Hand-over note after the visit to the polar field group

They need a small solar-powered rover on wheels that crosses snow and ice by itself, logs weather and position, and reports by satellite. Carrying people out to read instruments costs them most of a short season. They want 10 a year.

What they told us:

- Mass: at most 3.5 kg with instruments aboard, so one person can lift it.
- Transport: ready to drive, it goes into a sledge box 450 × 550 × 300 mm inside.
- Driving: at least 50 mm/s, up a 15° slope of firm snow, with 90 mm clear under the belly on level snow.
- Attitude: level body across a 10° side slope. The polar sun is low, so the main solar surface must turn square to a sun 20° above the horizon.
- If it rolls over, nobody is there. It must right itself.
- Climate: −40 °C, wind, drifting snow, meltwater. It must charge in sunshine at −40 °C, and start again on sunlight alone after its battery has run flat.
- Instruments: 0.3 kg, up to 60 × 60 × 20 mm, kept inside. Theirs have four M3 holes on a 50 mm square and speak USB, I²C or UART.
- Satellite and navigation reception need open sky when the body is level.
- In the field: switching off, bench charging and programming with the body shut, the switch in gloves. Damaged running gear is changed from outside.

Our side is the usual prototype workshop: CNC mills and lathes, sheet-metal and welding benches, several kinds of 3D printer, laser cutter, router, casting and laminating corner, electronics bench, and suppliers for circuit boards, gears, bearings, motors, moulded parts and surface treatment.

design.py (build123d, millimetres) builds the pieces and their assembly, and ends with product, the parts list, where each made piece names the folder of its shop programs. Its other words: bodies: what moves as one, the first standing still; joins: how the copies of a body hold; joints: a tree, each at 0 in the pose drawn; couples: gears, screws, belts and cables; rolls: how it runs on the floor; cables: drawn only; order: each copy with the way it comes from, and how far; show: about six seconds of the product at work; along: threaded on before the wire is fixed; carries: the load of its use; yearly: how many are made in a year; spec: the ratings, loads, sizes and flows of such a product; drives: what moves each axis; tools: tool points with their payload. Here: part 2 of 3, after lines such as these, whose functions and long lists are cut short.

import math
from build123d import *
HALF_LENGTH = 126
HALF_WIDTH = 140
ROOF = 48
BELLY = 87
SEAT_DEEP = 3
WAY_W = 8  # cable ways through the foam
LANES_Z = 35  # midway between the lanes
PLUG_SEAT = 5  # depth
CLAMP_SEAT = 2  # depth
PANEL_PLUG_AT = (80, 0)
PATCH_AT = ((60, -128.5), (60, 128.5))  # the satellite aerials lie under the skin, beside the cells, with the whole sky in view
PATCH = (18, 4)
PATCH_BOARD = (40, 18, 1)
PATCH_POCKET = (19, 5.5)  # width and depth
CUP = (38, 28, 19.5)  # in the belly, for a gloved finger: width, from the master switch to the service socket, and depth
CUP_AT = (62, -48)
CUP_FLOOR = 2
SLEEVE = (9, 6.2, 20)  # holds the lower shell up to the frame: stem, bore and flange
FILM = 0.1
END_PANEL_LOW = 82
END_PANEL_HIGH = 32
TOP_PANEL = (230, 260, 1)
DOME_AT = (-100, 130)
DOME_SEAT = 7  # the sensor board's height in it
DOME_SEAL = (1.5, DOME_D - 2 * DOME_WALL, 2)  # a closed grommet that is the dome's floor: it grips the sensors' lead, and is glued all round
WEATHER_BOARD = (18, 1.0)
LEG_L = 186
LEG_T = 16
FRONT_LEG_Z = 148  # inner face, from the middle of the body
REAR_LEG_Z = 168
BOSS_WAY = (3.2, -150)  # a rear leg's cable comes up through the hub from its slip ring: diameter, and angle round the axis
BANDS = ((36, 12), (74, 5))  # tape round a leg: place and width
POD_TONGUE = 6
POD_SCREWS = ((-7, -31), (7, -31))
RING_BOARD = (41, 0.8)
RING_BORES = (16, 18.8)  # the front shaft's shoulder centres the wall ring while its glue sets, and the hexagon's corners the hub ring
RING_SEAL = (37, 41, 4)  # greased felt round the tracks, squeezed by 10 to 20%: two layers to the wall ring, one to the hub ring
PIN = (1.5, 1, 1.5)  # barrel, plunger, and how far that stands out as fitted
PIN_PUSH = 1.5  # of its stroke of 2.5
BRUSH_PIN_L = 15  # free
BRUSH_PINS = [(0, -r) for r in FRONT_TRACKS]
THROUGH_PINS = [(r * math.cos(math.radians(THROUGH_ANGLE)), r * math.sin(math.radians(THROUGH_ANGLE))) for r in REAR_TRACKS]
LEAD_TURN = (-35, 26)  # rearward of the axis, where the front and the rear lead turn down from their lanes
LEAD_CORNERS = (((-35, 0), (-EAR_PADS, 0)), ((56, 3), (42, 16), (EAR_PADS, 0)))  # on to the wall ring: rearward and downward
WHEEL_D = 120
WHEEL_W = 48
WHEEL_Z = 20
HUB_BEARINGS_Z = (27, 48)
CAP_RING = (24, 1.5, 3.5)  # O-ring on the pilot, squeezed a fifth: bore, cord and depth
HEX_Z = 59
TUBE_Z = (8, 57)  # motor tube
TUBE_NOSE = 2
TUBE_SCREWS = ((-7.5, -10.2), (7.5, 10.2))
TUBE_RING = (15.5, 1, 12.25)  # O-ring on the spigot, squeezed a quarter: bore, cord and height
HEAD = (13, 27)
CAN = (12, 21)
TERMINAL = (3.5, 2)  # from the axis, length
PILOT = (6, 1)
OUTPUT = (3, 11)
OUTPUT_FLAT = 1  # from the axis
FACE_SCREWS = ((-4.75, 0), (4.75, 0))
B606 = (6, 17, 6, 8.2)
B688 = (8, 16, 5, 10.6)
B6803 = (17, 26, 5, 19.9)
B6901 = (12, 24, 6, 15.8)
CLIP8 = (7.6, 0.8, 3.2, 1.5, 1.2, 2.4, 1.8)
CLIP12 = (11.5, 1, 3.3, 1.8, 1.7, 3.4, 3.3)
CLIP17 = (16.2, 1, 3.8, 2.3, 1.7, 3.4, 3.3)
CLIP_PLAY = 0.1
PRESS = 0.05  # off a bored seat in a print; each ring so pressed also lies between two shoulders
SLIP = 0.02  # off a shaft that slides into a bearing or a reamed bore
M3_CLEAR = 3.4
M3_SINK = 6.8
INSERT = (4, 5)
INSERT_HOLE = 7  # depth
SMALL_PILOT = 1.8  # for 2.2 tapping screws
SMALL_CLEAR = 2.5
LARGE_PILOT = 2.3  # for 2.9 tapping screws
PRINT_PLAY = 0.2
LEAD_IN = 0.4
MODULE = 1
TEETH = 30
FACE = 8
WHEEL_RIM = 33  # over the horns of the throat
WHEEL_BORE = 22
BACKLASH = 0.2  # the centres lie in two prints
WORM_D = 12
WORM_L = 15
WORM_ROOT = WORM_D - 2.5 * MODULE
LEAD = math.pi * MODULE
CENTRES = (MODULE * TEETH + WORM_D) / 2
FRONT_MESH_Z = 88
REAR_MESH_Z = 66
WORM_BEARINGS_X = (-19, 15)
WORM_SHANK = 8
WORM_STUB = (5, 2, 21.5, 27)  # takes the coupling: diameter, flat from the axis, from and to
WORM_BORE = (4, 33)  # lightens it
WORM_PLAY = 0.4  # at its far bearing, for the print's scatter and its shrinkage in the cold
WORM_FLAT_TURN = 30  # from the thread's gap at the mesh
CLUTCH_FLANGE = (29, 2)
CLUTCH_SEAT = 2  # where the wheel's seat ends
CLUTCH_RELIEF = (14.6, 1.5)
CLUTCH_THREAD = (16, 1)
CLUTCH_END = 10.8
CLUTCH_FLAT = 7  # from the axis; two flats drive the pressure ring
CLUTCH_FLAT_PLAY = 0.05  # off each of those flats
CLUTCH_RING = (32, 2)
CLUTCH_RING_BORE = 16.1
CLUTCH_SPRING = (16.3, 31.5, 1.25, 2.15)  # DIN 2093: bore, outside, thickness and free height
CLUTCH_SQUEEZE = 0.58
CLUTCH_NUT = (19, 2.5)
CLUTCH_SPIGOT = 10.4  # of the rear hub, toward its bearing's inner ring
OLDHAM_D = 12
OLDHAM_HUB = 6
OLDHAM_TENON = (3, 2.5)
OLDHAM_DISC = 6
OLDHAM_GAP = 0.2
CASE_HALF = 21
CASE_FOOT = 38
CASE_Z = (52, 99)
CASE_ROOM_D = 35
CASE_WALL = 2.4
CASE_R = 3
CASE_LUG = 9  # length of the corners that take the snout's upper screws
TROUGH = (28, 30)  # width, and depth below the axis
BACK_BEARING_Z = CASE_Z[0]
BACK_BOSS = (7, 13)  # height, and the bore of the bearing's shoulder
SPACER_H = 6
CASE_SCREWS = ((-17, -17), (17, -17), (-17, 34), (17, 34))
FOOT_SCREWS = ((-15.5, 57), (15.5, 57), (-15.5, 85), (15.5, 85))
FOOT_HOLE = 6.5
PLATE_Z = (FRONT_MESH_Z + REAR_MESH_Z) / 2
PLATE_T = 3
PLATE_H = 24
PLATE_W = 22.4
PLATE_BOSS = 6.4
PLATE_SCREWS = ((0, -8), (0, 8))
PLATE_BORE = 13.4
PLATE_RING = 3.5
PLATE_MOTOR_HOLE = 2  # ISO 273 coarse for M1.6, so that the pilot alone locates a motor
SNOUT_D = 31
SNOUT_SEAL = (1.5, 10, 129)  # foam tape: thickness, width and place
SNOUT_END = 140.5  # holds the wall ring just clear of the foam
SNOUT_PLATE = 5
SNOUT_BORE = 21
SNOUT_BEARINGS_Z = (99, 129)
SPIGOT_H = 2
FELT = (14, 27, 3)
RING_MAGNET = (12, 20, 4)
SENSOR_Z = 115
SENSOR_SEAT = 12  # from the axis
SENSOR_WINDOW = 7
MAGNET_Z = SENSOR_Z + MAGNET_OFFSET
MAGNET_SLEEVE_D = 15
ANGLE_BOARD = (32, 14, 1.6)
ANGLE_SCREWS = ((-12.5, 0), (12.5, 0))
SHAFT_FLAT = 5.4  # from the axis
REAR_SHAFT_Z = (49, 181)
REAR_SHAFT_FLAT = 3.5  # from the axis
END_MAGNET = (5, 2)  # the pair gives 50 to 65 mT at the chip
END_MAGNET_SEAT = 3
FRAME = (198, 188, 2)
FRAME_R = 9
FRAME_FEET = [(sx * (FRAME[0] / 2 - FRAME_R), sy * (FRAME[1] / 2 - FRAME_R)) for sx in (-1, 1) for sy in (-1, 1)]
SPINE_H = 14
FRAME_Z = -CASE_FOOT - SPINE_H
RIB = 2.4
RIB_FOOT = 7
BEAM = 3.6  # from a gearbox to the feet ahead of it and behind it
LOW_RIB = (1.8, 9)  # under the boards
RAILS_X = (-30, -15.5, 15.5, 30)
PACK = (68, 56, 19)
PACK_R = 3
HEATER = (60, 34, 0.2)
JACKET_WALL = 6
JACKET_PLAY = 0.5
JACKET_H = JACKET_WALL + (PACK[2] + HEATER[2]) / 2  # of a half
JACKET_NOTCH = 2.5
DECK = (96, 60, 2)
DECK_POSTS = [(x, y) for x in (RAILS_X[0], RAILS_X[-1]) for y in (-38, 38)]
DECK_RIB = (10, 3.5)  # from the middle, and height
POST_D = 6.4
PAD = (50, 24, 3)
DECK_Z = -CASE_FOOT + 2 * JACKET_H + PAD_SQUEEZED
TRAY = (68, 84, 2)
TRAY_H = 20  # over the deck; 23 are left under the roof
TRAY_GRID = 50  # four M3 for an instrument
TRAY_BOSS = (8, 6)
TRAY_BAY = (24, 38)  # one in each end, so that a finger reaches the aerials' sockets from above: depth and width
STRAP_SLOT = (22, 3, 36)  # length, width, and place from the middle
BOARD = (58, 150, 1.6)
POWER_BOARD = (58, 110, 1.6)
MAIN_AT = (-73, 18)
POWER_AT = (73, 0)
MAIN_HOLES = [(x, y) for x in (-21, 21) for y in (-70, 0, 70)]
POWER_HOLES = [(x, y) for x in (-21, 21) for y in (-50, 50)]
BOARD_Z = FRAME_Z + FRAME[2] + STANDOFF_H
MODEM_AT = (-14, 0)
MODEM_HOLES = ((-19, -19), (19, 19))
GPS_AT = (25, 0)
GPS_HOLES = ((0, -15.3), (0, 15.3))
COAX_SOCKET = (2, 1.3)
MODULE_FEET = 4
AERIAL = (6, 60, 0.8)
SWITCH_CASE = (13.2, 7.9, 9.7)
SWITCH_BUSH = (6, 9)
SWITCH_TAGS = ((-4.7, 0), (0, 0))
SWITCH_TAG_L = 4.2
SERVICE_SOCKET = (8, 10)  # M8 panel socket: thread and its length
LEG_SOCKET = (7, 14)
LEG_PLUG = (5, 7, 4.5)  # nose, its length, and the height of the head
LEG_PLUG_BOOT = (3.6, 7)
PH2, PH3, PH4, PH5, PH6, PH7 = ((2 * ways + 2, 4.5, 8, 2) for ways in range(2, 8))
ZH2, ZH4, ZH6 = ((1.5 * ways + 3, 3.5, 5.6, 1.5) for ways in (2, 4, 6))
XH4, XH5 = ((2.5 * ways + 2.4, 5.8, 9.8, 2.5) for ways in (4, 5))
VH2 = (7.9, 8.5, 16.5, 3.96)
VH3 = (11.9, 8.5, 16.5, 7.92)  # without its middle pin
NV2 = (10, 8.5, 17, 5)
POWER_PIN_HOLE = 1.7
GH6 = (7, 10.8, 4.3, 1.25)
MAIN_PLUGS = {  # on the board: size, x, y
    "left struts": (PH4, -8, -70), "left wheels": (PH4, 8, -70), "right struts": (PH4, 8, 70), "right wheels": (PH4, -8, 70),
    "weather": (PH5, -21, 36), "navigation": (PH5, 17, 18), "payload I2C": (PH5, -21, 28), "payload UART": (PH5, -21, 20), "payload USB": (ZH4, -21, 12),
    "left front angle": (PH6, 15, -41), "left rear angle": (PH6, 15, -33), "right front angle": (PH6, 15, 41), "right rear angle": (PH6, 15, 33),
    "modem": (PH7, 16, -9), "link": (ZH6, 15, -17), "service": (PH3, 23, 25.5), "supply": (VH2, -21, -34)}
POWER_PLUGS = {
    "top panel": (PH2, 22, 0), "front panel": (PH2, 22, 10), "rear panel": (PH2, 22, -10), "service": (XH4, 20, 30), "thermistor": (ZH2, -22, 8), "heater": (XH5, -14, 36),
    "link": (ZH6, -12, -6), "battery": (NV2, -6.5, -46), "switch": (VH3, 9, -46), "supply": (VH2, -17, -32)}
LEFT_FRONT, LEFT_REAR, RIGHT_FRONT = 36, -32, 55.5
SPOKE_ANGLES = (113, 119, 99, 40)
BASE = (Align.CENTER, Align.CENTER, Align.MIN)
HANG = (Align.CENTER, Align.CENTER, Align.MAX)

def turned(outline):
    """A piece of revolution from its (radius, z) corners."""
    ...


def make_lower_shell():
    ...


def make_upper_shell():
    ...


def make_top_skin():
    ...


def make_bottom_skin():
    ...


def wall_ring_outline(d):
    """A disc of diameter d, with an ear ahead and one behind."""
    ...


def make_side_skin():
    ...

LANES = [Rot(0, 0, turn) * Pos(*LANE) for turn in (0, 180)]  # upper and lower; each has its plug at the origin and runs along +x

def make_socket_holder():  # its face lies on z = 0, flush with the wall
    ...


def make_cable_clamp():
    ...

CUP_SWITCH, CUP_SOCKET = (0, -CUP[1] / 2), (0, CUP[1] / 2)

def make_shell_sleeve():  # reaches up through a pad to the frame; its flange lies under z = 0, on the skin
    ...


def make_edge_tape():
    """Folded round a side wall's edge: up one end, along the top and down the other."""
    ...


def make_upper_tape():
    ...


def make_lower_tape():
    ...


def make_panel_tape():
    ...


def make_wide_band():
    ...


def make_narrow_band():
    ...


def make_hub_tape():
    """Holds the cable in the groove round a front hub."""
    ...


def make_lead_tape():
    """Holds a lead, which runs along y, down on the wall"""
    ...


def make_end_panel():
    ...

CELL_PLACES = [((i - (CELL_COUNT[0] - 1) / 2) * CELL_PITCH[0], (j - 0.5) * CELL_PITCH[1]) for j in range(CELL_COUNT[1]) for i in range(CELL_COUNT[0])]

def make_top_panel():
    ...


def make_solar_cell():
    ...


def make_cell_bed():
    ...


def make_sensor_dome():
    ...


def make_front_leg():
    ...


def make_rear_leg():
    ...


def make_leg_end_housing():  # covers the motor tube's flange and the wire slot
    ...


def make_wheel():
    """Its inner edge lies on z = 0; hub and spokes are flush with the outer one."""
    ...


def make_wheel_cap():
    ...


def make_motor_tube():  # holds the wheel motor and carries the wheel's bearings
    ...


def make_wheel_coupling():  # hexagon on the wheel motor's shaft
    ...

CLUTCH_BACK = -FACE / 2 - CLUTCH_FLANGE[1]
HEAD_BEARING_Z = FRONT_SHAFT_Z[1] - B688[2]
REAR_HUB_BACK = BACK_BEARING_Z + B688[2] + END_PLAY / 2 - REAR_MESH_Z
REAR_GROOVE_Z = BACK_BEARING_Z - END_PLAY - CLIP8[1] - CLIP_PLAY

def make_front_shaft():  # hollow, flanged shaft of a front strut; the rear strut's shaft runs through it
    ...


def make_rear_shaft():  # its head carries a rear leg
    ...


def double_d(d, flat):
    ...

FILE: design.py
def clutch_hub(shaft, flat, back):
    """Carries a worm wheel, whose middle lies on z = 0; back: the corners from its bore to the flange's back."""
    seat, thread, relief, bore, c = (WHEEL_BORE - 2 * SLIP) / 2, CLUTCH_THREAD[0] / 2, CLUTCH_SEAT + CLUTCH_RELIEF[1], double_d(shaft, flat), LEAD_IN
    blank = turned([*back, (CLUTCH_FLANGE[0] / 2, CLUTCH_BACK), (CLUTCH_FLANGE[0] / 2, -FACE / 2), (seat, -FACE / 2), (seat, CLUTCH_SEAT - c), (seat - c, CLUTCH_SEAT), (CLUTCH_RELIEF[0] / 2, CLUTCH_SEAT),
                    (CLUTCH_RELIEF[0] / 2, relief), (thread, relief), (thread, CLUTCH_END - 0.6), (thread - 0.6, CLUTCH_END), (flat + c, CLUTCH_END), (flat, CLUTCH_END - c)])
    with BuildPart() as hub:
        add(blank)
        extrude(bore, CLUTCH_END, both=True, mode=Mode.SUBTRACT)  # broached to the shaft's two flats
        with Locations(*[(s * (CLUTCH_FLAT - CLUTCH_FLAT_PLAY + 1), 0, CLUTCH_SEAT + c) for s in (-1, 1)]):
            Box(2, CLUTCH_THREAD[0], CLUTCH_END, align=BASE, mode=Mode.SUBTRACT)
    return hub.part


def make_front_clutch_hub():
    return clutch_hub(B6901[0], SHAFT_FLAT, [(SHAFT_FLAT, CLUTCH_BACK)])


def make_rear_clutch_hub():
    return clutch_hub(B688[0], REAR_SHAFT_FLAT, [(REAR_SHAFT_FLAT, REAR_HUB_BACK), (CLUTCH_SPIGOT / 2, REAR_HUB_BACK), (CLUTCH_SPIGOT / 2, CLUTCH_BACK)])


def make_pressure_ring():  # lies on the worm wheel, bevelled to clear the worm
    face, rim, bore = CLUTCH_FLANGE[0] / 2, CLUTCH_RING[0] / 2, double_d(CLUTCH_RING_BORE, CLUTCH_FLAT)
    blank = turned([(0, 0), (face, 0), (rim, rim - face), (rim, CLUTCH_RING[1]), (0, CLUTCH_RING[1])])
    with BuildPart() as pressure_ring:
        add(blank)
        extrude(bore, CLUTCH_RING[1], mode=Mode.SUBTRACT)
    return pressure_ring.part


WORM_TIP = WORM_D + 2 * MODULE
WORM_NECK = WORM_ROOT - 0.3
WORM_GAP = LEAD / 2 - 2.5 * MODULE * math.tan(math.radians(20))  # width at the root


def make_worm():  # single right-hand thread with its gap on +x at z = 0
    (far, near), (stub, flat, shoulder, end) = WORM_BEARINGS_X, WORM_STUB
    stub = (stub - SLIP) / 2
    journal, shank, neck, tip, c = (B606[0] - SLIP) / 2, WORM_SHANK / 2, WORM_NECK / 2, WORM_TIP / 2, LEAD_IN
    blank = turned([(0, far), (journal - c, far), (journal, far + c), (journal, far + B606[2] + WORM_PLAY), (shank, far + B606[2] + WORM_PLAY), (shank, -WORM_L / 2 - 1), (neck, -WORM_L / 2), (tip - 1, -WORM_L / 2), (tip, 1 - WORM_L / 2),
                    (tip, WORM_L / 2 - 1), (tip - 1, WORM_L / 2), (neck, WORM_L / 2), (shank, WORM_L / 2 + 1), (shank, near), (journal, near), (journal, near + B606[2]),
                    (stub, shoulder), (stub, end - c), (stub - c, end), (0, end)])
    flare = (tip + 0.3 - WORM_ROOT / 2) * math.tan(math.radians(20))
    gap = Plane.XZ * Polygon((WORM_ROOT / 2, -WORM_GAP / 2), (tip + 0.3, -WORM_GAP / 2 - flare), (tip + 0.3, WORM_GAP / 2 + flare), (WORM_ROOT / 2, WORM_GAP / 2), align=None)
    one_turn = sweep(gap, Helix(LEAD, LEAD, WORM_D / 2), is_frenet=True)
    with BuildPart() as worm:
        add(blank)
        for k in range(-4, 3):
            add(Pos(0, 0, k * LEAD) * one_turn, mode=Mode.SUBTRACT)
        with Locations(Location((0, 0, far), (180, 0, 0))):
            Hole(WORM_BORE[0] / 2, WORM_BORE[1])
        with Locations(Rot(0, 0, -WORM_FLAT_TURN) * Pos(flat - SLIP + 1, 0, shoulder)):
            Box(2, WORM_D, end, align=BASE, mode=Mode.SUBTRACT)
    return worm.part


def case_outline():
    """Hollowed between the feet."""
    with BuildSketch() as outline:
        with Locations((0, (CASE_FOOT - CASE_HALF) / 2)):
            RectangleRounded(2 * CASE_HALF, CASE_FOOT + CASE_HALF, CASE_R)
        with Locations((0, TROUGH[1] + CASE_WALL)):
            RectangleRounded(2 * FOOT_SCREWS[1][0] - 10, CASE_FOOT, CASE_R, align=(Align.CENTER, Align.MIN), mode=Mode.SUBTRACT)
    return outline.sketch


def spigot(play):
    """Two thirds of a ring over the worm wheels that locates the snout on the case."""
    r, z = CASE_ROOM_D / 2, CASE_Z[1]
    with BuildPart() as lip:
        with BuildSketch(Plane.XZ):
            Polygon((r - play, z), (r + 1.8 + play, z), (r + 1.4 + play, z + SPIGOT_H + play), (r - play, z + SPIGOT_H + play), align=None)
        revolve(axis=Axis.Z)
        with Locations((0, 9 + play, z)):
            Box(CASE_FOOT, CASE_FOOT, 3 * SPIGOT_H, align=(Align.CENTER, Align.MIN, Align.CENTER), mode=Mode.SUBTRACT)
    return lip.part


def make_gearbox_case():  # holds both worms of one side and the rear strut's inner bearing
    (back, top), outline, lip, barrel = CASE_Z, case_outline(), spigot(0), CASE_ROOM_D / 2 + CASE_WALL
    with BuildPart() as case:
        extrude(Pos(0, 0, back) * outline, top - back)
        with BuildSketch(Plane.XZ):  # the upper half is round up to the lugs
            Polygon((barrel, back), (barrel + CASE_LUG, back), (barrel + CASE_LUG, top - CASE_LUG), (barrel, top - 2 * CASE_LUG), align=None)
        revolve(axis=Axis.Z.reverse(), revolution_arc=180, mode=Mode.SUBTRACT)
        with BuildSketch(Plane.XY.offset(back + CASE_WALL)):
            Circle(CASE_ROOM_D / 2)
            RectangleRounded(*TROUGH, 2, align=(Align.CENTER, Align.MIN))
        extrude(amount=top, mode=Mode.SUBTRACT)
        add(lip)
        with BuildSketch(Plane.XY.offset(back)):
            Circle(B688[1] / 2 + CASE_WALL)
            Rectangle(CASE_ROOM_D + 1, 6)
        extrude(amount=BACK_BOSS[0])
        with Locations(Location((0, 0, back), (180, 0, 0))):
            Hole(BACK_BOSS[1] / 2, BACK_BOSS[0])
            Hole((B688[1] - PRESS) / 2, B688[2])
            Cone(B688[1] / 2, B688[1] / 2 + LEAD_IN, LEAD_IN, align=HANG, mode=Mode.SUBTRACT)
            with Locations(*ANGLE_SCREWS):
                Hole(SMALL_PILOT / 2, BACK_BOSS[0])
        with Locations(*[Location((CASE_HALF, CENTRES, z), (0, 90, 0)) for z in (FRONT_MESH_Z, REAR_MESH_Z)]):
            Hole((B606[1] + SLIP) / 2, CASE_HALF)  # the far bearing passes here, and the worm is wound in with the near one on it
            Cone(B606[1] / 2, B606[1] / 2 + LEAD_IN, LEAD_IN, align=HANG, mode=Mode.SUBTRACT)
            Hole((B606[1] - PRESS) / 2, CASE_HALF - WORM_BEARINGS_X[0])
            Hole(5, 2 * CASE_HALF)
        with Locations(*[(x, y, top) for x, y in CASE_SCREWS], *[Location((CASE_HALF, CENTRES + y, PLATE_Z), (0, 90, 0)) for _, y in PLATE_SCREWS]):
            Hole(INSERT[0] / 2, INSERT_HOLE + 0.5)
        with Locations(*[Location((x, CASE_FOOT, z), (-90, 0, 0)) for x, z in FOOT_SCREWS]):
            Hole(INSERT[0] / 2, FOOT_HOLE)
    return case.part


def make_bearing_snout():  # closes the case and carries the front strut's bearings through the foam wall
    (low, high), outline, seat, groove = SNOUT_BEARINGS_Z, case_outline(), (B6901[1] - PRESS) / 2, spigot(0.1)
    felt_floor, edge = SNOUT_END - FELT[2], SENSOR_Z + ANGLE_BOARD[1] / 2 + 1
    bore = turned([(0, low), (seat + LEAD_IN, low), (seat, low + LEAD_IN), (seat, low + B6901[2]), (SNOUT_BORE / 2, low + B6901[2]), (SNOUT_BORE / 2, high), (seat, high), (seat, felt_floor - LEAD_IN),
                   (seat + LEAD_IN, felt_floor), (FELT[1] / 2, felt_floor), (FELT[1] / 2, SNOUT_END), (0, SNOUT_END)])
    with BuildPart() as snout:
        extrude(Pos(0, 0, low) * outline, SNOUT_PLATE)
        with Locations((0, 0, low)):
            Cylinder(SNOUT_D / 2, SNOUT_END - low, align=BASE)
            Box(ANGLE_BOARD[0] - 1.6, SENSOR_SEAT, edge - low, align=(Align.CENTER, Align.MAX, Align.MIN))
        add([bore, groove], mode=Mode.SUBTRACT)
        with BuildSketch(Plane.YZ):  # seat of the angle board
            deep = SNOUT_D / 2 - SENSOR_SEAT + 0.5
            Polygon((-SENSOR_SEAT, edge - ANGLE_BOARD[1] - 2), (-SENSOR_SEAT, edge), (-SENSOR_SEAT - deep, edge + deep), (-SENSOR_SEAT - deep, edge - ANGLE_BOARD[1] - 2), align=None)
        extrude(amount=SNOUT_D, both=True, mode=Mode.SUBTRACT)
        with Locations(Location((0, -SENSOR_SEAT, SENSOR_Z), (90, 0, 0))):
            Box(SENSOR_WINDOW, ANGLE_BOARD[1], SENSOR_SEAT, align=HANG, mode=Mode.SUBTRACT)
            with Locations(*ANGLE_SCREWS):
                Hole(SMALL_PILOT / 2, 6)
        with Locations(*[(x, y, low + SNOUT_PLATE) for x, y in CASE_SCREWS]):
            Hole(M3_CLEAR / 2, SNOUT_PLATE)
    return snout.part


def make_sensor_spacer():  # sets the rear strut's angle board off the end magnet
    with BuildPart() as spacer:
        with BuildSketch():
            Circle(B688[1] / 2 + 1.6)
            SlotOverall(ANGLE_BOARD[0], 7)
            Circle(B688[1] / 2 - 0.4, mode=Mode.SUBTRACT)
            with Locations(*ANGLE_SCREWS):
                Circle(SMALL_CLEAR / 2, mode=Mode.SUBTRACT)
        extrude(amount=SPACER_H)
    return spacer.part


MOTORS_APART = FRONT_MESH_Z - REAR_MESH_Z


def make_motor_plate():  # both strut motors sit on z = 0; its two rings hold the worms' bearings in the case
    half, length = MOTORS_APART / 2, MOTORS_APART + PLATE_BORE + 2 * PLATE_RING
    with BuildPart() as plate:
        with BuildSketch():
            SlotOverall(length, PLATE_BORE + 2 * PLATE_RING)
            SlotOverall(PLATE_W, PLATE_BOSS, rotation=90)
        extrude(amount=PLATE_H)
        with Locations((-half, 0, PLATE_H), (half, 0, PLATE_H)):
            Hole(PLATE_BORE / 2, PLATE_H - PLATE_T)
        with BuildSketch(Plane.XY.offset(PLATE_T)):  # windows for the set screws' key
            with GridLocations(length, 20, 2, 2):
                Rectangle(length - PLATE_BOSS, 12)
        extrude(amount=PLATE_H - PLATE_T - PLATE_RING, mode=Mode.SUBTRACT)
        with Locations(*PLATE_SCREWS):
            Hole(M3_CLEAR / 2)
        with Locations((-half, 0), (half, 0)):
            Hole((PILOT[0] + PRINT_PLAY) / 2)
            with Locations(*[(y, x) for x, y in FACE_SCREWS]):
                Hole(PLATE_MOTOR_HOLE / 2)
    return plate.part


def ring(bore, outside, width):
    with BuildPart() as piece:
        Cylinder(outside / 2, width, align=BASE)
        Hole(bore / 2)
    return piece.part


def make_felt_ring():  # seals the front shaft in the snout
    return ring(*FELT)


def make_ring_seal():  # keeps snow and grit from a slip ring's tracks
    return ring(*RING_SEAL)


def make_magnet_sleeve():  # sets the ring magnets off the outer bearing
    return ring(B6901[0] + PRINT_PLAY, MAGNET_SLEEVE_D, SNOUT_BEARINGS_Z[1] - MAGNET_Z - 2 * RING_MAGNET[2])


def make_snout_seal():
    return ring(SNOUT_D, SNOUT_D + 2 * SNOUT_SEAL[0], SNOUT_SEAL[1])


def make_dome_seal():
    return ring(*DOME_SEAL)


BOARD_POSTS = [(MAIN_AT[0] + x, MAIN_AT[1] + y) for x, y in MAIN_HOLES] + [(POWER_AT[0] + x, POWER_AT[1] + y) for x, y in POWER_HOLES]
FRAME_SCREWS = [(s * x, s * z) for s in (-1, 1) for x, z in FOOT_SCREWS]


def frame_ribs():
    """Each rib's ends, thickness and height."""
    (x_end, y_end), spine = FRAME_FEET[-1], RAILS_X[-1]
    edge = max(x for x, _ in BOARD_POSTS)
    return [*(((x, -y_end), (x, y_end), RIB, SPINE_H) for x in RAILS_X),
            *(((-x_end, y), (x_end, y), BEAM, SPINE_H) for y in (-y_end, y_end)),
            *(((-spine, y), (spine, y), RIB, SPINE_H) for y in (-FOOT_SCREWS[0][1], FOOT_SCREWS[0][1])),
            *(((x, -y_end), (x, y_end), *LOW_RIB) for x in (-edge, edge)),
            *(((math.copysign(spine, x), y), (x, y), *LOW_RIB) for x, y in BOARD_POSTS if abs(x) < edge and abs(y) < y_end)]


def make_inner_frame():  # a spine ties the gearboxes together, and two beams take their torque to the shell
    with BuildPart() as frame:
        for a, b, thick, high in frame_ribs():
            middle = (Vector(a) + Vector(b)) / 2
            for width, height in ((RIB_FOOT, FRAME[2]), (thick, high)):
                with BuildSketch():
                    SlotCenterPoint(middle, b, width)
                extrude(amount=height)
        with Locations(*FRAME_FEET):
            Cylinder(FRAME_R, SEAT_DEEP, align=BASE)
        with Locations(*FRAME_FEET, *FRAME_SCREWS):
            Cylinder(SLEEVE[0] / 2, SPINE_H, align=BASE)
        with Locations(*DECK_POSTS):
            Cylinder(POST_D / 2, DECK_Z - FRAME_Z, align=BASE)
        with Locations(*BOARD_POSTS):
            Cylinder(POST_D / 2, BOARD_Z - FRAME_Z, align=BASE)
        with Locations(*[(x, y, DECK_Z - FRAME_Z) for x, y in DECK_POSTS], *[(x, y, BOARD_Z - FRAME_Z) for x, y in BOARD_POSTS], *[Location((x, y, 0), (180, 0, 0)) for x, y in FRAME_FEET]):
            Hole(LARGE_PILOT / 2, 11.5)
        with Locations(*[Location((x, y, 0), (180, 0, 0)) for x, y in FRAME_SCREWS]):
            CounterSinkHole(M3_CLEAR / 2, M3_SINK / 2, SPINE_H, 90)
    return frame.part


def jacket_outline(grow):
    with BuildSketch() as outline:
        RectangleRounded(PACK[0] + 2 * grow, PACK[1] + 2 * grow, PACK_R + grow)
    return outline.sketch


def make_battery_jacket():  # one of two halves; with the shell it loses 0.09 W a degree, so that the heater's 5 W keep the cells over 0 C down to -50 C
    outside, room = jacket_outline(JACKET_WALL), jacket_outline(JACKET_PLAY)
    with BuildPart() as jacket:
        extrude(outside, JACKET_H)
        extrude(Pos(0, 0, JACKET_WALL) * room, JACKET_H, mode=Mode.SUBTRACT)
        with Locations((PACK[0] / 2, 0, JACKET_H)):
            Box(PACK[0] / 2, WAY_W, JACKET_NOTCH, align=HANG, mode=Mode.SUBTRACT)  # for the leads
    return jacket.part


MODULE_POSTS = [(MODEM_AT[0] + x, MODEM_AT[1] + y) for x, y in MODEM_HOLES] + [(GPS_AT[0] + x, GPS_AT[1] + y) for x, y in GPS_HOLES]


def make_radio_deck():  # clamps the battery in its jacket, and carries the modem, the navigation receiver and the aerial
    with BuildPart() as deck:
        with BuildSketch():
            RectangleRounded(*DECK[:2], 3)
            with Locations(*[(x, 0) for x in {x for x, _ in DECK_POSTS}]):
                SlotCenterToCenter(2 * DECK_POSTS[-1][1], POST_D + 1, rotation=90)
            with Locations(*DECK_POSTS):
                Circle(1.6, mode=Mode.SUBTRACT)
        extrude(amount=DECK[2])
        with BuildSketch():  # ribs carry the pad's push to the posts
            with Locations((0, -DECK_RIB[0]), (0, DECK_RIB[0])):
                Rectangle(2 * DECK_POSTS[-1][0], RIB)
            with Locations(*[(x, 0) for x in {x for x, _ in DECK_POSTS}]):
                Rectangle(RIB, 2 * DECK_POSTS[-1][1] - POST_D - 1)
        extrude(amount=DECK[2] + DECK_RIB[1])
        with Locations(*MODULE_POSTS):
            Cylinder(3, DECK[2] + MODULE_FEET, align=BASE)
            Hole(SMALL_PILOT / 2)
    return deck.part

TRAY_INSERTS = [(x * TRAY_GRID / 2, y * TRAY_GRID / 2) for x in (-1, 1) for y in (-1, 1)]


def make_payload_tray():  # an instrument is screwed or strapped down on z = 0; its legs stand on the deck
    with BuildPart() as tray:
        with BuildSketch():
            RectangleRounded(*TRAY[:2], 4)
            with GridLocations(TRAY[0], 0, 2, 1):
                RectangleRounded(2 * TRAY_BAY[0], TRAY_BAY[1], 5, mode=Mode.SUBTRACT)
            with GridLocations(0, 2 * STRAP_SLOT[2], 1, 2):
                SlotOverall(*STRAP_SLOT[:2], mode=Mode.SUBTRACT)
        extrude(amount=-TRAY[2])
        with Locations(*DECK_POSTS):
            Cylinder(POST_D / 2, TRAY_H, align=HANG)
            Hole(1.6)
        with Locations(*TRAY_INSERTS):
            Cylinder(TRAY_BOSS[0] / 2, TRAY_BOSS[1], align=HANG)
            Hole(INSERT[0] / 2)
    return tray.part


def make_battery_pad():
    with BuildPart() as pad:
        with BuildSketch():
            RectangleRounded(*PAD[:2], 4)
        extrude(amount=PAD[2])
    return pad.part


def bare_board(size, holes, d, plugs={}):
    with BuildPart() as board:
        with BuildSketch():
            RectangleRounded(*size[:2], 2)
            with Locations(*holes):
                Circle(d / 2, mode=Mode.SUBTRACT)
            for (*_, pitch), x, y in (plug for plug in plugs.values() if plug[0] in (VH2, VH3, NV2)):
                with Locations((x - pitch / 2, y), (x + pitch / 2, y)):
                    Circle(POWER_PIN_HOLE / 2, mode=Mode.SUBTRACT)
        extrude(amount=size[2])
    return board.part


def make_main_board():
    return bare_board(BOARD, MAIN_HOLES, 3.2, MAIN_PLUGS)


def make_power_board():
    return bare_board(POWER_BOARD, POWER_HOLES, 3.2, POWER_PLUGS)


def make_angle_board():
    return bare_board(ANGLE_BOARD, ANGLE_SCREWS, 2.7)


def make_weather_board():
    with BuildPart() as board:
        Cylinder(WEATHER_BOARD[0] / 2, WEATHER_BOARD[1], align=BASE)
    return board.part


def make_wall_slip_ring():  # its tracks face +z
    outline = wall_ring_outline(RING_BOARD[0])
    with BuildPart() as board:
        extrude(outline, RING_BOARD[1])
        Hole(RING_BORES[0] / 2)
    return board.part


def make_hub_slip_ring():  # its tracks face +z, and its pads lie behind them on +x
    return ring(RING_BORES[1], *RING_BOARD)


# Bought parts


def make_gearmotor():
    """Its face lies on z = 0."""
    with BuildPart() as motor:
        Cylinder(HEAD[0] / 2, HEAD[1], align=HANG)
        Cylinder(CAN[0] / 2, HEAD[1] + CAN[1], align=HANG)
        chamfer(motor.edges().group_by(Axis.Z)[0] + motor.edges().group_by(Axis.Z)[-1], 0.3)
        Cylinder((PILOT[0] - SLIP) / 2, PILOT[1], align=BASE)
        with Locations(*[(s * TERMINAL[0], 0, -HEAD[1] - CAN[1]) for s in (-1, 1)]):
            Box(0.4, 1.6, TERMINAL[1], align=HANG)
        with Locations((0, 0, PILOT[1])):
            Hole(OUTPUT[0] / 2 + 0.03, 7)
        with Locations(*FACE_SCREWS):
            Hole(0.8, 3.5)
    return motor.part


def make_gearmotor_shaft():
    with BuildPart() as shaft:
        with Locations((0, 0, OUTPUT[1])):
            Cylinder((OUTPUT[0] - SLIP) / 2, OUTPUT[1] + 5.9, align=HANG)
            chamfer(shaft.edges().group_by(Axis.Z)[-1], 0.3)
        with Locations((OUTPUT_FLAT, 0, PILOT[1] + 2)):
            Box(1, OUTPUT[0], OUTPUT[1], align=(Align.MIN, Align.CENTER, Align.MIN), mode=Mode.SUBTRACT)
    return shaft.part


def tooth_gap(z):
    """The gap that the worm's hob leaves in the plane z of its wheel, about +y."""
    pitch, hob = MODULE * TEETH / 2, WORM_D / 2 + 1.25 * MODULE
    root = CENTRES - math.sqrt(hob**2 - z**2)

    def flank(r, side):
        """The furthest that the hob reaches to one side at radius r, while the wheel rolls past it."""
        reach, angles = math.acos(min(1, root / r)), []
        for a in (reach * k / 40 for k in range(-40, 41)):
            on_hob = math.hypot(CENTRES - r * math.cos(a), z)
            middle = -LEAD * math.asin(z / on_hob) / (2 * math.pi)
            half = LEAD / 4 + BACKLASH / 2 - (on_hob - WORM_D / 2) * math.tan(math.radians(20))
            angles.append(a + (middle + side * half - r * math.sin(a)) / pitch)
        angle = max(angles) if side > 0 else min(angles)
        return r * math.sin(angle), r * math.cos(angle)

    with BuildSketch(Plane.XY.offset(z)) as gap:
        with BuildLine():
            left, right = ([flank(root + (WHEEL_RIM / 2 + 0.2 - root) * t, side) for t in (0, 0.06, 0.2, 0.4, 0.6, 0.8, 1)] for side in (-1, 1))
            Spline(*left)
            Line(left[-1], right[-1])
            Spline(*right[::-1])
            Line(right[0], left[0])
        make_face()
    return gap.sketch


def make_worm_wheel():
    """Throated and right-hand, about its middle, with a tooth on +y. It bears on the worm along a line across its face: 340 MPa at the rated torque, 470 when the clutch slips."""
    gap = loft([tooth_gap(FACE / 2 * k / 2) for k in range(-2, 3)])
    with BuildPart() as wheel:
        with BuildSketch(Plane.XZ):
            with Locations((WHEEL_BORE / 2, 0)):
                Rectangle((WHEEL_RIM - WHEEL_BORE) / 2, FACE, align=(Align.MIN, Align.CENTER))
            with Locations((CENTRES, 0)):
                Circle(WORM_D / 2 - MODULE, mode=Mode.SUBTRACT)
        revolve(axis=Axis.Z)
        with PolarLocations(0, TEETH, 180 / TEETH):
            add(gap, mode=Mode.SUBTRACT)
    return wheel.part


SPRING_H = CLUTCH_SPRING[3] - CLUTCH_SQUEEZE


def make_clutch_spring():
    """As the nut squeezes it."""
    bore, outside, thick, _ = CLUTCH_SPRING
    return turned([(outside / 2, 0), (outside / 2, thick), (bore / 2, SPRING_H), (bore / 2, SPRING_H - thick)])


def oldham_hub(bore, flat, turn):
    """With a D bore and an M3 set screw on its flat; the tenon stands on its upper face, turned so far from the screw."""
    with BuildPart() as hub:
        Cylinder(OLDHAM_D / 2, OLDHAM_HUB + OLDHAM_TENON[1], align=BASE)
        with Locations(*[Rot(0, 0, turn) * Pos(0, s * (OLDHAM_TENON[0] + OLDHAM_D) / 2, OLDHAM_HUB) for s in (-1, 1)]):
            Box(OLDHAM_D, OLDHAM_D, OLDHAM_HUB, align=BASE, mode=Mode.SUBTRACT)
        with BuildSketch():
            Circle(bore / 2)
            with Locations((flat + SLIP, 0)):
                Rectangle(bore, bore, align=(Align.MIN, Align.CENTER), mode=Mode.SUBTRACT)
        extrude(amount=OLDHAM_HUB, mode=Mode.SUBTRACT)
        with Locations(Location((OLDHAM_D / 2, 0, OLDHAM_HUB / 2), (0, 90, 0))):
            Hole(1.5, OLDHAM_D / 2)
    return hub.part


def make_oldham_disc():
    """About its middle, with crossed slots."""
    with BuildPart() as disc:
        Cylinder(OLDHAM_D / 2, OLDHAM_DISC)
        for s, turn in ((-1, 0), (1, 90)):
            with Locations(Location((0, 0, s * OLDHAM_DISC / 2), (0, 0, turn))):
                Box(OLDHAM_D, OLDHAM_TENON[0] + SLIP, 2 * OLDHAM_TENON[1], mode=Mode.SUBTRACT)
    return disc.part


def make_o_ring(bore, cord):
    with BuildPart() as o_ring:
        Torus((bore + cord) / 2, cord / 2)
    return o_ring.part


def make_inner_ring(bearing):
    return ring(bearing[0], bearing[3], bearing[2])


def make_outer_ring(bearing):
    """With its balls and seals."""
    blank = ring(bearing[3] + 0.1, bearing[1], bearing[2])
    with BuildPart() as outer:
        add(blank)
        chamfer(outer.edges().filter_by(GeomType.CIRCLE).group_by(SortBy.RADIUS)[-1], 0.3)
    return outer.part


def make_circlip(clip):
    groove, thick, lug, back, hole, wide, gap = clip
    inner, across = groove / 2, gap / 2 + wide / 2
    with BuildPart() as circlip:
        with BuildSketch():
            with Locations((0, 0.2 * back)):
                Circle(inner + 0.8 * back)
            with Locations((-across, -0.6 * inner), (across, -0.6 * inner)):
                Rectangle(wide, inner + lug, align=(Align.CENTER, Align.MAX))
            Circle(inner + lug, mode=Mode.INTERSECT)
            Circle(inner, mode=Mode.SUBTRACT)
            Rectangle(gap, inner + 2 * lug, align=(Align.CENTER, Align.MAX), mode=Mode.SUBTRACT)
            down = math.sqrt((inner + lug - hole) ** 2 - across**2)
            with Locations((-across, -down), (across, -down)):
                Circle(hole / 2, mode=Mode.SUBTRACT)
        extrude(amount=thick)
    return circlip.part


def screw(d, length, head, key, top):
    """A shank under the (radius, z) corners of a head, with a hexagon socket or, without a key, a cross recess."""
    blank = turned([(0, -length), (0.38 * d, -length), (d / 2, 0.12 * d - length), *head, (0, top)])
    with BuildPart() as piece:
        add(blank)
        with BuildSketch(Plane.XY.offset(top)):
            if key:
                RegularPolygon(key / 2, 6, major_radius=False)
            else:
                Rectangle(d, d / 5)
                Rectangle(d / 5, d)
        extrude(amount=-0.45 * d, mode=Mode.SUBTRACT)
    return piece.part


def make_cap_screw(d, length):
    r, key = {1.6: (1.5, 1.5), 3: (2.75, 2.5)}[d]
    return screw(d, length, [(d / 2, 0), (r, 0), (r, 0.9 * d), (r - 0.08 * d, d)], key, d)


def make_button_screw(length):
    return screw(5, length, [(2.5, 0), (4.75, 0), (4.75, 0.4), (4.3, 1.1), (1.95, 2.75)], 3, 2.75)


def make_countersunk_screw(length):
    return screw(3, length, [(1.5, -1.86), (3.36, 0)], 2, 0)


def make_set_screw(d, length):
    return screw(d, length, [(d / 2, 0)], d / 2, 0)


def make_tapping_screw(d, length):
    return screw(d, length, [(d / 2, 0), (0.95 * d, 0), (0.95 * d, 0.48 * d), (0.62 * d, 0.83 * d)], 0, 0.83 * d)


def make_insert():
    with BuildPart() as insert:
        Cylinder(INSERT[0] / 2, INSERT[1], align=HANG)
        Hole(1.5)
    return insert.part


def make_end_magnet():
    with BuildPart() as magnet:
        Cylinder(END_MAGNET[0] / 2, END_MAGNET[1], align=BASE)
        chamfer(magnet.edges().filter_by(GeomType.CIRCLE), 0.15)
    return magnet.part


def make_battery_pack():
    """Three 18650 cells side by side in their sleeve, with the protection board at one end."""
    with BuildPart() as pack:
        with BuildSketch(Plane.YZ):
            with Locations((0, PACK[2] / 2)):
                SlotOverall(PACK[1], PACK[2])
        extrude(amount=PACK[0] / 2, both=True)
        fillet(pack.edges().filter_by(Plane.YZ), PACK_R)
    return pack.part


def make_battery_heater():
    with BuildPart() as heater:
        Box(*HEATER, align=BASE)
    return heater.part


def radio_module(size, holes, socket):
    """Board, shield can and the aerial's socket."""
    with BuildPart() as module:
        Box(size[0], size[1], BOARD[2], align=BASE)
        Box(min(size[0] - 9, 30), min(size[1] - 11, 30), size[2], align=BASE)
        with Locations((*socket, BOARD[2])):
            Cylinder(COAX_SOCKET[0] / 2, COAX_SOCKET[1], align=BASE)
        with Locations(*holes):
            Hole(SMALL_CLEAR / 2)
    return module.part


def make_patch_aerial():
    """A ceramic patch on its ground plane."""
    with BuildPart() as aerial:
        Box(*PATCH_BOARD, align=BASE)
        Box(PATCH[0], PATCH[0], PATCH_BOARD[2] + PATCH[1], align=BASE)
    return aerial.part


def make_aerial():
    with BuildPart() as aerial:
        Box(*AERIAL, align=BASE)
    return aerial.part


def make_plug(size):
    """A keyed, latching plug in its socket."""
    length, width, height, _ = size
    with BuildPart() as plug:
        Box(length, width, 0.75 * height, align=BASE)
        Box(length - 1, width - 1, height, align=BASE)
        with Locations((0, -width / 2, 0.25 * height)):
            Box(length / 2, 1, height, align=BASE, mode=Mode.SUBTRACT)
    return plug.part


def make_leg_socket():
    """Its mouth lies on z = 0."""
    with BuildPart() as socket:
        Cylinder(LEG_SOCKET[0] / 2, LEG_SOCKET[1], align=HANG)
        Hole(LEG_PLUG[0] / 2, LEG_PLUG[1] + 0.5)
    return socket.part


def make_leg_plug():
    """Moulded on its cable, which leaves toward +x."""
    nose, length, head = LEG_PLUG
    with BuildPart() as plug:
        Cylinder(LEG_SOCKET[0] / 2, head, align=BASE)
        fillet(plug.edges().group_by(Axis.Z)[-1], 1)
        Cylinder(nose / 2, length, align=HANG)
        chamfer(plug.edges().group_by(Axis.Z)[0], LEAD_IN)
        with BuildSketch(Plane.YZ):
            with Locations((0, head / 2)):
                Circle(LEG_PLUG_BOOT[0] / 2)
        extrude(amount=LEG_PLUG_BOOT[1])
    return plug.part


WALL_TRACKS_Z = SNOUT_END + RING_BOARD[1]
HUB_TRACKS_Z = REAR_LEG_Z - RING_BOARD[1]


def contact_pin(length, tips):
    """As fitted, with a sprung plunger on z = 0 and, if it has two, at its other end."""
    barrel, plunger, out = PIN
    with BuildPart() as pin:
        Cylinder(plunger / 2, length, align=BASE)
        fillet(pin.edges().filter_by(GeomType.CIRCLE).sort_by(Axis.Z)[:tips], 0.4 * plunger)
        with Locations((0, 0, out)):
            Cylinder(barrel / 2, length - tips * out, align=BASE)
    return pin.part


def make_service_socket():
    """Its flange and its screw cap stand on z = 0."""
    thread, length = SERVICE_SOCKET
    return turned([(0, -length), (thread / 2, -length), (thread / 2, 0), (6, 0), (6, 2), (5, 2), (5, 9.5), (4.5, 10), (0, 10)])


def make_master_switch():
    """The case lies under z = 0 and the bush stands on it."""
    with BuildPart() as switch:
        Box(*SWITCH_CASE, align=HANG)
        Cylinder(SWITCH_BUSH[0] / 2, SWITCH_BUSH[1], align=BASE)
        with Locations(*[(x, y, -SWITCH_CASE[2]) for x, y in SWITCH_TAGS]):
            Box(0.8, 2, SWITCH_TAG_L, align=HANG)
        with Locations((0, 0, SWITCH_BUSH[1])):
            Hole(2.05, 4.2)
    return switch.part


def make_switch_lever():
    with BuildPart() as lever:
        Sphere(2)
        Cone(1, 1.3, 9, align=BASE)
        with Locations((0, 0, 9)):
            Sphere(1.35)
    return lever.part


def thin_nut(d, across, thick):
    with BuildPart() as nut:
        with BuildSketch():
            RegularPolygon(across / 2, 6, major_radius=False)
        extrude(amount=thick)
        Hole(d / 2)
    return nut.part


def axle_in_body(side, leg_z, angle):
    """Middle of a wheel; side is -1 on the left."""
    return Vector(-LEG_L * math.sin(math.radians(angle)), side * (leg_z + WHEEL_Z + WHEEL_W / 2), -LEG_L * math.cos(math.radians(angle)))


_a, _b, _c = axle_in_body(-1, FRONT_LEG_Z, LEFT_FRONT), axle_in_body(-1, REAR_LEG_Z, LEFT_REAR), axle_in_body(1, FRONT_LEG_Z, RIGHT_FRONT)
UPRIGHT = (_b - _a).cross(_c - _a).normalized()
ROLL = math.degrees(math.asin(UPRIGHT.Y))
PITCH = -math.degrees(math.atan2(UPRIGHT.X, UPRIGHT.Z))
_drop = (axle_in_body(1, REAR_LEG_Z, 0).Y * UPRIGHT.Y - _a.dot(UPRIGHT)) / math.cos(math.radians(ROLL))
RIGHT_REAR = -math.degrees(math.acos(_drop / LEG_L)) - PITCH
AXIS_HEIGHT = -_a.dot(UPRIGHT) + WHEEL_D / 2 * math.cos(math.radians(ROLL)) + WHEEL_W / 2 * abs(UPRIGHT.Y)

BODY = Pos(0, 0, AXIS_HEIGHT) * Rot(ROLL, 0, 0) * Rot(0, PITCH, 0)
ENDS = [BODY * Rot(0, 0, 180), BODY]  # front, rear
SIDES = [end * Rot(-90, 0, 0) for end in ENDS]  # left, right
CORNERS = ("left front", "left rear", "right front", "right rear")
STRUT_ANGLES = (-LEFT_FRONT, -LEFT_REAR, RIGHT_FRONT, RIGHT_REAR)
STRUTS = [SIDES[k // 2] * Rot(0, 0, angle) for k, angle in enumerate(STRUT_ANGLES)]
LEGS = [strut * Pos(0, 0, (FRONT_LEG_Z, REAR_LEG_Z)[k % 2]) for k, strut in enumerate(STRUTS)]
AXLES = [leg * Pos(0, LEG_L, 0) for leg in LEGS]
HUBS = [axle * Rot(0, 0, spoke + (180 if k < 2 else 0) - STRUT_ANGLES[k]) for k, (axle, spoke) in enumerate(zip(AXLES, SPOKE_ANGLES))]
WALLS = [side * Rot(0, 0, 180) * Pos(0, 0, HALF_WIDTH) for side in SIDES]
TOP = BODY * Pos(0, 0, ROOF + FILM)
OVER = Rot(180, 0, 0)
ACROSS = Rot(0, 90, 0)
MESH_Z = (FRONT_MESH_Z, REAR_MESH_Z)
CLUTCHES = [strut * Pos(0, 0, MESH_Z[k % 2]) for k, strut in enumerate(STRUTS)]
SPRING_Z = FACE / 2 + CLUTCH_RING[1]
WORM_AXES = [SIDES[k // 2] * Pos(0, CENTRES, MESH_Z[k % 2]) * Rot(0, 90, 0) * Rot(0, 0, -90) for k in range(4)]
WORMS = [axis * Rot(0, 0, TEETH * angle) for axis, angle in zip(WORM_AXES, STRUT_ANGLES)]
WORM_SHAFTS = [worm * Rot(0, 0, -WORM_FLAT_TURN) for worm in WORMS]
WORM_HUBS = [shaft * Pos(0, 0, WORM_STUB[2]) for shaft in WORM_SHAFTS]
DISCS = [hub * Pos(0, 0, OLDHAM_HUB + OLDHAM_GAP + OLDHAM_DISC / 2) for hub in WORM_HUBS]
MOTOR_HUBS = [disc * Pos(0, 0, OLDHAM_HUB + OLDHAM_GAP + OLDHAM_DISC / 2) * OVER for disc in DISCS]
MOTOR_X = CASE_HALF + PLATE_H
MOTOR_SHAFTS = [shaft * Pos(0, 0, MOTOR_X) * OVER for shaft in WORM_SHAFTS]
STRUT_MOTORS = [axis * Pos(0, 0, MOTOR_X) * OVER for axis in WORM_AXES]
MOTOR_Z = TUBE_Z[1] - TUBE_NOSE
WHEEL_MOTORS = [axle * Pos(0, 0, MOTOR_Z) for axle in AXLES]
PLATES = [side * Pos(MOTOR_X, CENTRES, PLATE_Z) * Rot(0, -90, 0) for side in SIDES]
ANGLE_BOARDS = [side * place for side, turn in zip(SIDES, (0, 180))
                for place in (Pos(0, -SENSOR_SEAT, SENSOR_Z) * Rot(90, 0, 0) * Rot(0, 0, turn), Pos(0, 0, CASE_Z[0] - SPACER_H) * OVER * Rot(0, 0, turn))]
MAIN = BODY * Pos(*MAIN_AT, BOARD_Z)
POWER = BODY * Pos(*POWER_AT, BOARD_Z)
DECK_TOP = BODY * Pos(0, 0, DECK_Z + DECK[2])
TRAY_TOP = DECK_TOP * Pos(0, 0, TRAY_H)
JACKET = BODY * Pos(0, 0, -CASE_FOOT)
UNDER = BODY * Pos(0, 0, -BELLY - FILM)
SWITCH = UNDER * Pos(*CUP_AT) * Pos(*CUP_SWITCH, CUP[2] + CUP_FLOOR) * OVER
SERVICE = UNDER * Pos(*CUP_AT) * Pos(*CUP_SOCKET, CUP[2]) * OVER
PATCHES = [BODY * Pos(x, y, ROOF - PATCH_POCKET[1]) for x, y in PATCH_AT]
HOLDERS = [wall * Pos(0, LANES_Z) for wall in WALLS]
LEG_LANES = [holder * lane for holder, ahead in zip(HOLDERS, (-1, 1)) for lane in LANES[::ahead]]  # a front leg's runs forward, a rear leg's back
LEG_SOCKETS = [lane * Pos(0, 0, -PLUG_SEAT) for lane in LEG_LANES]
WALL_RINGS = [side * Pos(0, 0, SNOUT_END) * Rot(0, 0, turn) for side, turn in zip(SIDES, (0, 180))]  # +x is the front lead's ear
WALL_SEAL_STEP = (FRONT_LEG_Z - WALL_TRACKS_Z) / 2
SEAL_MIDDLES = (FRONT_LEG_Z - WALL_SEAL_STEP / 2, WALL_TRACKS_Z + WALL_SEAL_STEP / 2, (FRONT_LEG_Z + LEG_T + HUB_TRACKS_Z) / 2)  # each layer is drawn free, about its squeezed place
DOME = TOP * Pos(*DOME_AT, TOP_PANEL[2])
PLUGS = {(board, name): (size, frame * Pos(x, y, BOARD[2])) for board, frame, plugs in (("Main board", MAIN, MAIN_PLUGS), ("Power board", POWER, POWER_PLUGS)) for name, (size, x, y) in plugs.items()}
PLUGS["Top panel", "out"] = (PH2, TOP * Pos(*PANEL_PLUG_AT) * OVER)
PLUG_NAMES = {PH2: "Plug 2-way", PH3: "Plug 3-way", PH4: "Plug 4-way", PH5: "Plug 5-way", PH6: "Plug 6-way", PH7: "Plug 7-way", ZH2: "Thermistor plug", ZH4: "Payload plug", ZH6: "Link plug",
              XH4: "Service plug", XH5: "Heater plug", VH2: "Power plug", VH3: "Switch plug", NV2: "Battery plug"}
# Bearings of one size: the place of each
SEATS_688 = [STRUTS[k] * Pos(0, 0, HEAD_BEARING_Z) for k in (0, 2)] + [side * Pos(0, 0, BACK_BEARING_Z) for side in SIDES]
SEATS_606 = [axis * Pos(0, 0, x) for axis in WORM_AXES for x in WORM_BEARINGS_X]
SEATS_6901 = [side * Pos(0, 0, z) for side in SIDES for z in SNOUT_BEARINGS_Z]
SEATS_6803 = [axle * Pos(0, 0, z) for axle in AXLES for z in HUB_BEARINGS_Z]
CASE_INSERTS = [[side * Pos(x, y, CASE_Z[1]) for x, y in CASE_SCREWS] + [side * Pos(CASE_HALF, CENTRES + y, PLATE_Z) * ACROSS for _, y in PLATE_SCREWS]
                + [side * Pos(x, CASE_FOOT, z) * Rot(-90, 0, 0) for x, z in FOOT_SCREWS] for side in SIDES]
INSERTS = {  # by the piece that they are melted into
    "Gearbox case": CASE_INSERTS, "Leg-end housing": [[axle * Pos(x, y, LEG_T + POD_TONGUE) for x, y in POD_SCREWS] for axle in AXLES], "Payload tray": [[TRAY_TOP * Pos(x, y) for x, y in TRAY_INSERTS]],
    "leg": [[axle * Pos(x, y, LEG_T) for x, y in TUBE_SCREWS] for axle in AXLES], "Socket holder": [[holder * Pos(0, 0, -CLAMP_SEAT)] for holder in HOLDERS]}


def plugs_of(size):
    return [place for kind, place in PLUGS.values() if kind == size]


def wall_lead(k):
    """The corners of a lead on its side wall, from its lane to the wall ring."""
    s, rear = divmod(k, 2)
    lane = (SIDES[s].inverse() * LEG_LANES[k]).position.Y
    return [Vector((-1, 1)[s] * back, y) for back, y in ((LEAD_TURN[rear], lane), *LEAD_CORNERS[rear])]


LEAD_TAPES = [SIDES[k // 2] * Pos((a + b) / 2) * Pos(0, 0, HALF_WIDTH + FILM) * Rot(0, 0, math.degrees(math.atan2(a.X - b.X, b.Y - a.Y))) for k in range(4) for a, b, *_ in [wall_lead(k)]]


def round_of(frame, radius, count, z, start=0):
    return [frame * Rot(0, 0, start + 360 * k / count) * Pos(radius, 0, z) for k in range(count)]


if __name__ == "__main__":
    side_skin, edge_tape, upper_tape, lower_tape, panel_tape = make_side_skin(), make_edge_tape(), make_upper_tape(), make_lower_tape(), make_panel_tape()
    end_panel, cell, wide_band, narrow_band = make_end_panel(), make_solar_cell(), make_wide_band(), make_narrow_band()
    front_leg, rear_leg, housing, wheel, cap = make_front_leg(), make_rear_leg(), make_leg_end_housing(), make_wheel(), make_wheel_cap()
    tube, coupling, motor, output = make_motor_tube(), make_wheel_coupling(), make_gearmotor(), make_gearmotor_shaft()
    case, snout, plate, felt, spacer, angle_board = make_gearbox_case(), make_bearing_snout(), make_motor_plate(), make_felt_ring(), make_sensor_spacer(), make_angle_board()
    front_shaft, rear_shaft, worm_wheel, worm = make_front_shaft(), make_rear_shaft(), make_worm_wheel(), make_worm()
    front_hub, rear_hub, pressure_ring, clutch_spring, clutch_nut = make_front_clutch_hub(), make_rear_clutch_hub(), make_pressure_ring(), make_clutch_spring(), thin_nut(CLUTCH_THREAD[0], *CLUTCH_NUT)
    inner, outer = ({size: make(size) for size in (B606, B688, B6803, B6901)} for make in (make_inner_ring, make_outer_ring))
    clip = {size: make_circlip(size) for size in (CLIP8, CLIP12, CLIP17)}
    plug = {size: make_plug(size) for size in (*PLUG_NAMES, GH6)}
    ring_magnet, end_magnet, insert = ring(RING_MAGNET[0] + 0.05, *RING_MAGNET[1:]), make_end_magnet(), make_insert()
    clamp_screw, sunk_screw, leg_screw, snout_seal = make_countersunk_screw(8), make_countersunk_screw(20), make_button_screw(16), make_snout_seal()
    hub_tape, sleeve, jacket, magnet_sleeve = make_hub_tape(), make_shell_sleeve(), make_battery_jacket(), make_magnet_sleeve()
    holder, clamp, cap_ring, tube_ring = make_socket_holder(), make_cable_clamp(), make_o_ring(*CAP_RING[:2]), make_o_ring(*TUBE_RING[:2])
    worm_hub, motor_hub, disc = oldham_hub(*WORM_STUB[:2], 0), oldham_hub(OUTPUT[0], OUTPUT_FLAT, 90), make_oldham_disc()
    wall_ring, hub_ring, ring_seal, lead_tape = make_wall_slip_ring(), make_hub_slip_ring(), make_ring_seal(), make_lead_tape()
    brush_pin, through_pin = contact_pin(BRUSH_PIN_L - PIN_PUSH, 1), contact_pin(HUB_TRACKS_Z - WALL_TRACKS_Z, 2)
    leg_socket, leg_plug, patch, cell_bed = make_leg_socket(), make_leg_plug(), make_patch_aerial(), make_cell_bed()
    m16x4, m16x5, m3x8, m3x10, m3x16, m3x30 = make_cap_screw(1.6, 4), make_cap_screw(1.6, 5), make_cap_screw(3, 8), make_cap_screw(3, 10), make_cap_screw(3, 16), make_cap_screw(3, 30)
    set_screw, sleeve_screw, deck_screw = make_set_screw(3, 4), make_tapping_screw(2.9, 13), make_tapping_screw(2.9, 32)
    small_screw, cap_screw, spacer_screw, post_screw = make_tapping_screw(2.2, 6.5), make_tapping_screw(2.2, 9.5), make_tapping_screw(2.2, 13), make_tapping_screw(2.9, 9.5)
    assembly = Compound(children=[
        BODY * Pos(0, 0, FRAME_Z) * make_inner_frame(),  # Inner frame-1
        BODY * make_lower_shell(),  # Lower shell-1
        BODY * make_upper_shell(),  # Upper shell-1
        BODY * make_top_skin(),  # Top skin-1
        BODY * make_bottom_skin(),  # Bottom skin-1
        *[wall * side_skin for wall in WALLS],  # Side skin
        *[wall * Pos(0, 0, FILM) * edge_tape for wall in WALLS],  # Edge tape
        *[place * holder for place in HOLDERS],  # Socket holder
        *[place * Pos(0, 0, -CLAMP_SEAT) * clamp for place in HOLDERS],  # Cable clamp
        *[place * leg_socket for place in LEG_SOCKETS],  # Leg socket
        *[place * leg_plug for place in LEG_SOCKETS],  # Leg plug
        PATCHES[0] * patch,  # Satellite aerial-1
        PATCHES[1] * patch,  # Navigation aerial-1
        *[UNDER * Pos(x, y) * sleeve for x, y in FRAME_FEET],  # Shell sleeve
        *[end * upper_tape for end in ENDS],  # Upper tape
        *[end * lower_tape for end in ENDS],  # Lower tape
        *[TOP * Rot(0, 0, turn) * panel_tape for turn in (180, 0)],  # Panel tape
        *[end * Pos(HALF_LENGTH + FILM, 0, (END_PANEL_HIGH - END_PANEL_LOW) / 2) * ACROSS * end_panel for end in ENDS],  # End panel
        TOP * make_top_panel(),  # Top panel-1
        *[TOP * Pos(x, y, TOP_PANEL[2]) * cell for x, y in CELL_PLACES],  # Solar cell
        *[TOP * Pos(x, y, TOP_PANEL[2]) * cell_bed for x, y in CELL_PLACES],  # Cell bed
        DOME * make_dome_seal(),  # Dome seal-1
        DOME * make_sensor_dome(),  # Sensor dome-1
        DOME * Pos(0, 0, DOME_SEAT) * make_weather_board(),  # Weather board-1
        *[leg * front_leg for leg in LEGS[::2]],  # Front leg
        *[leg * rear_leg for leg in LEGS[1::2]],  # Rear leg
        *[leg * Pos(0, BANDS[0][0], 0) * wide_band for leg in LEGS],  # Wide band
        *[leg * Pos(0, BANDS[1][0], 0) * narrow_band for leg in LEGS],  # Narrow band
        *[leg * hub_tape for leg in LEGS[::2]],  # Hub tape
        *[place * wall_ring for place in WALL_RINGS],  # Wall slip ring
        *[leg * Rot(0, 0, BOSS_WAY[1]) * OVER * hub_ring for leg in LEGS[1::2]],  # Hub slip ring
        *[strut * Pos(x, y, WALL_TRACKS_Z) * brush_pin for strut in STRUTS[::2] for x, y in BRUSH_PINS],  # Brush pin
        *[strut * Pos(x, y, WALL_TRACKS_Z) * through_pin for strut in STRUTS[::2] for x, y in THROUGH_PINS],  # Through pin
        *[strut * Pos(0, 0, z - RING_SEAL[2] / 2) * ring_seal for strut in STRUTS[::2] for z in SEAL_MIDDLES],  # Ring seal
        *[place * lead_tape for place in LEAD_TAPES],  # Lead tape
        *[axle * Pos(0, 0, LEG_T) * housing for axle in AXLES],  # Leg-end housing
        *[axle * tube for axle in AXLES],  # Motor tube

        *[axle * Pos(0, 0, TUBE_RING[2]) * tube_ring for axle in AXLES],  # Tube seal
        *[place * motor for place in WHEEL_MOTORS],  # Wheel motor
        *[hub * Pos(0, 0, MOTOR_Z) * output for hub in HUBS],  # Wheel motor shaft
        *[hub * Pos(0, 0, HEX_Z) * Rot(0, 0, -90) * coupling for hub in HUBS],  # Wheel coupling
        *[hub * Pos(0, 0, WHEEL_Z) * wheel for hub in HUBS],  # Wheel
        *[hub * Pos(0, 0, WHEEL_Z + WHEEL_W) * cap for hub in HUBS],  # Wheel cap
        *[hub * Pos(0, 0, WHEEL_Z + WHEEL_W - CAP_RING[2]) * cap_ring for hub in HUBS],  # Cap seal
        *[side * case for side in SIDES],  # Gearbox case
        *[side * snout for side in SIDES],  # Bearing snout
        *[place * plate for place in PLATES],  # Motor plate
        *[side * Pos(0, 0, SNOUT_END - FELT[2]) * felt for side in SIDES],  # Felt ring
        *[side * Pos(0, 0, SNOUT_SEAL[2]) * snout_seal for side in SIDES],  # Snout seal
        *[strut * front_shaft for strut in STRUTS[::2]],  # Front shaft
        *[strut * rear_shaft for strut in STRUTS[1::2]],  # Rear shaft
        *[place * front_hub for place in CLUTCHES[::2]],  # Front clutch hub
        *[place * rear_hub for place in CLUTCHES[1::2]],  # Rear clutch hub
        *[place * worm_wheel for place in CLUTCHES],  # Worm wheel
        *[place * Pos(0, 0, FACE / 2) * pressure_ring for place in CLUTCHES],  # Pressure ring
        *[place * Pos(0, 0, SPRING_Z) * clutch_spring for place in CLUTCHES],  # Clutch spring
        *[place * Pos(0, 0, SPRING_Z + SPRING_H) * clutch_nut for place in CLUTCHES],  # Clutch nut
        *[place * worm for place in WORMS],  # Worm
        *[place * motor for place in STRUT_MOTORS],  # Strut motor
        *[place * output for place in MOTOR_SHAFTS],  # Strut motor shaft
        *[place * worm_hub for place in WORM_HUBS],  # Worm hub
        *[place * disc for place in DISCS],  # Oldham disc
        *[place * motor_hub for place in MOTOR_HUBS],  # Motor hub
        *[strut * Pos(0, 0, MAGNET_Z + n * RING_MAGNET[2]) * Rot(0, 0, 180 * n) * ring_magnet for strut in STRUTS[::2] for n in (1, 0)],  # Ring magnet
        *[strut * Pos(0, 0, MAGNET_Z + 2 * RING_MAGNET[2]) * magnet_sleeve for strut in STRUTS[::2]],  # Magnet sleeve
        *[strut * Pos(0, 0, REAR_SHAFT_Z[0] + END_MAGNET_SEAT - n * END_MAGNET[1]) * Rot(0, 0, 180 * n) * end_magnet for strut in STRUTS[1::2] for n in (1, 2)],  # End magnet
        *[side * Pos(0, 0, CASE_Z[0] - SPACER_H) * spacer for side in SIDES],  # Sensor spacer
        *[place * angle_board for place in ANGLE_BOARDS],  # Angle board
        *[place * Pos(0, 0, ANGLE_BOARD[2]) * plug[GH6] for place in ANGLE_BOARDS],  # Sensor plug
        *[place * inner[B688] for place in SEATS_688],  # Bearing 688 inner
        *[place * outer[B688] for place in SEATS_688],  # Bearing 688 outer
        *[place * inner[B606] for place in SEATS_606],  # Bearing 606 inner
        *[place * outer[B606] for place in SEATS_606],  # Bearing 606 outer
        *[place * inner[B6901] for place in SEATS_6901],  # Bearing 6901 inner
        *[place * outer[B6901] for place in SEATS_6901],  # Bearing 6901 outer
        *[place * inner[B6803] for place in SEATS_6803],  # Bearing 6803 inner
        *[place * outer[B6803] for place in SEATS_6803],  # Bearing 6803 outer
        *[strut * Pos(0, 0, REAR_GROOVE_Z + CLIP_PLAY / 2) * clip[CLIP8] for strut in STRUTS[1::2]],  # Circlip 8
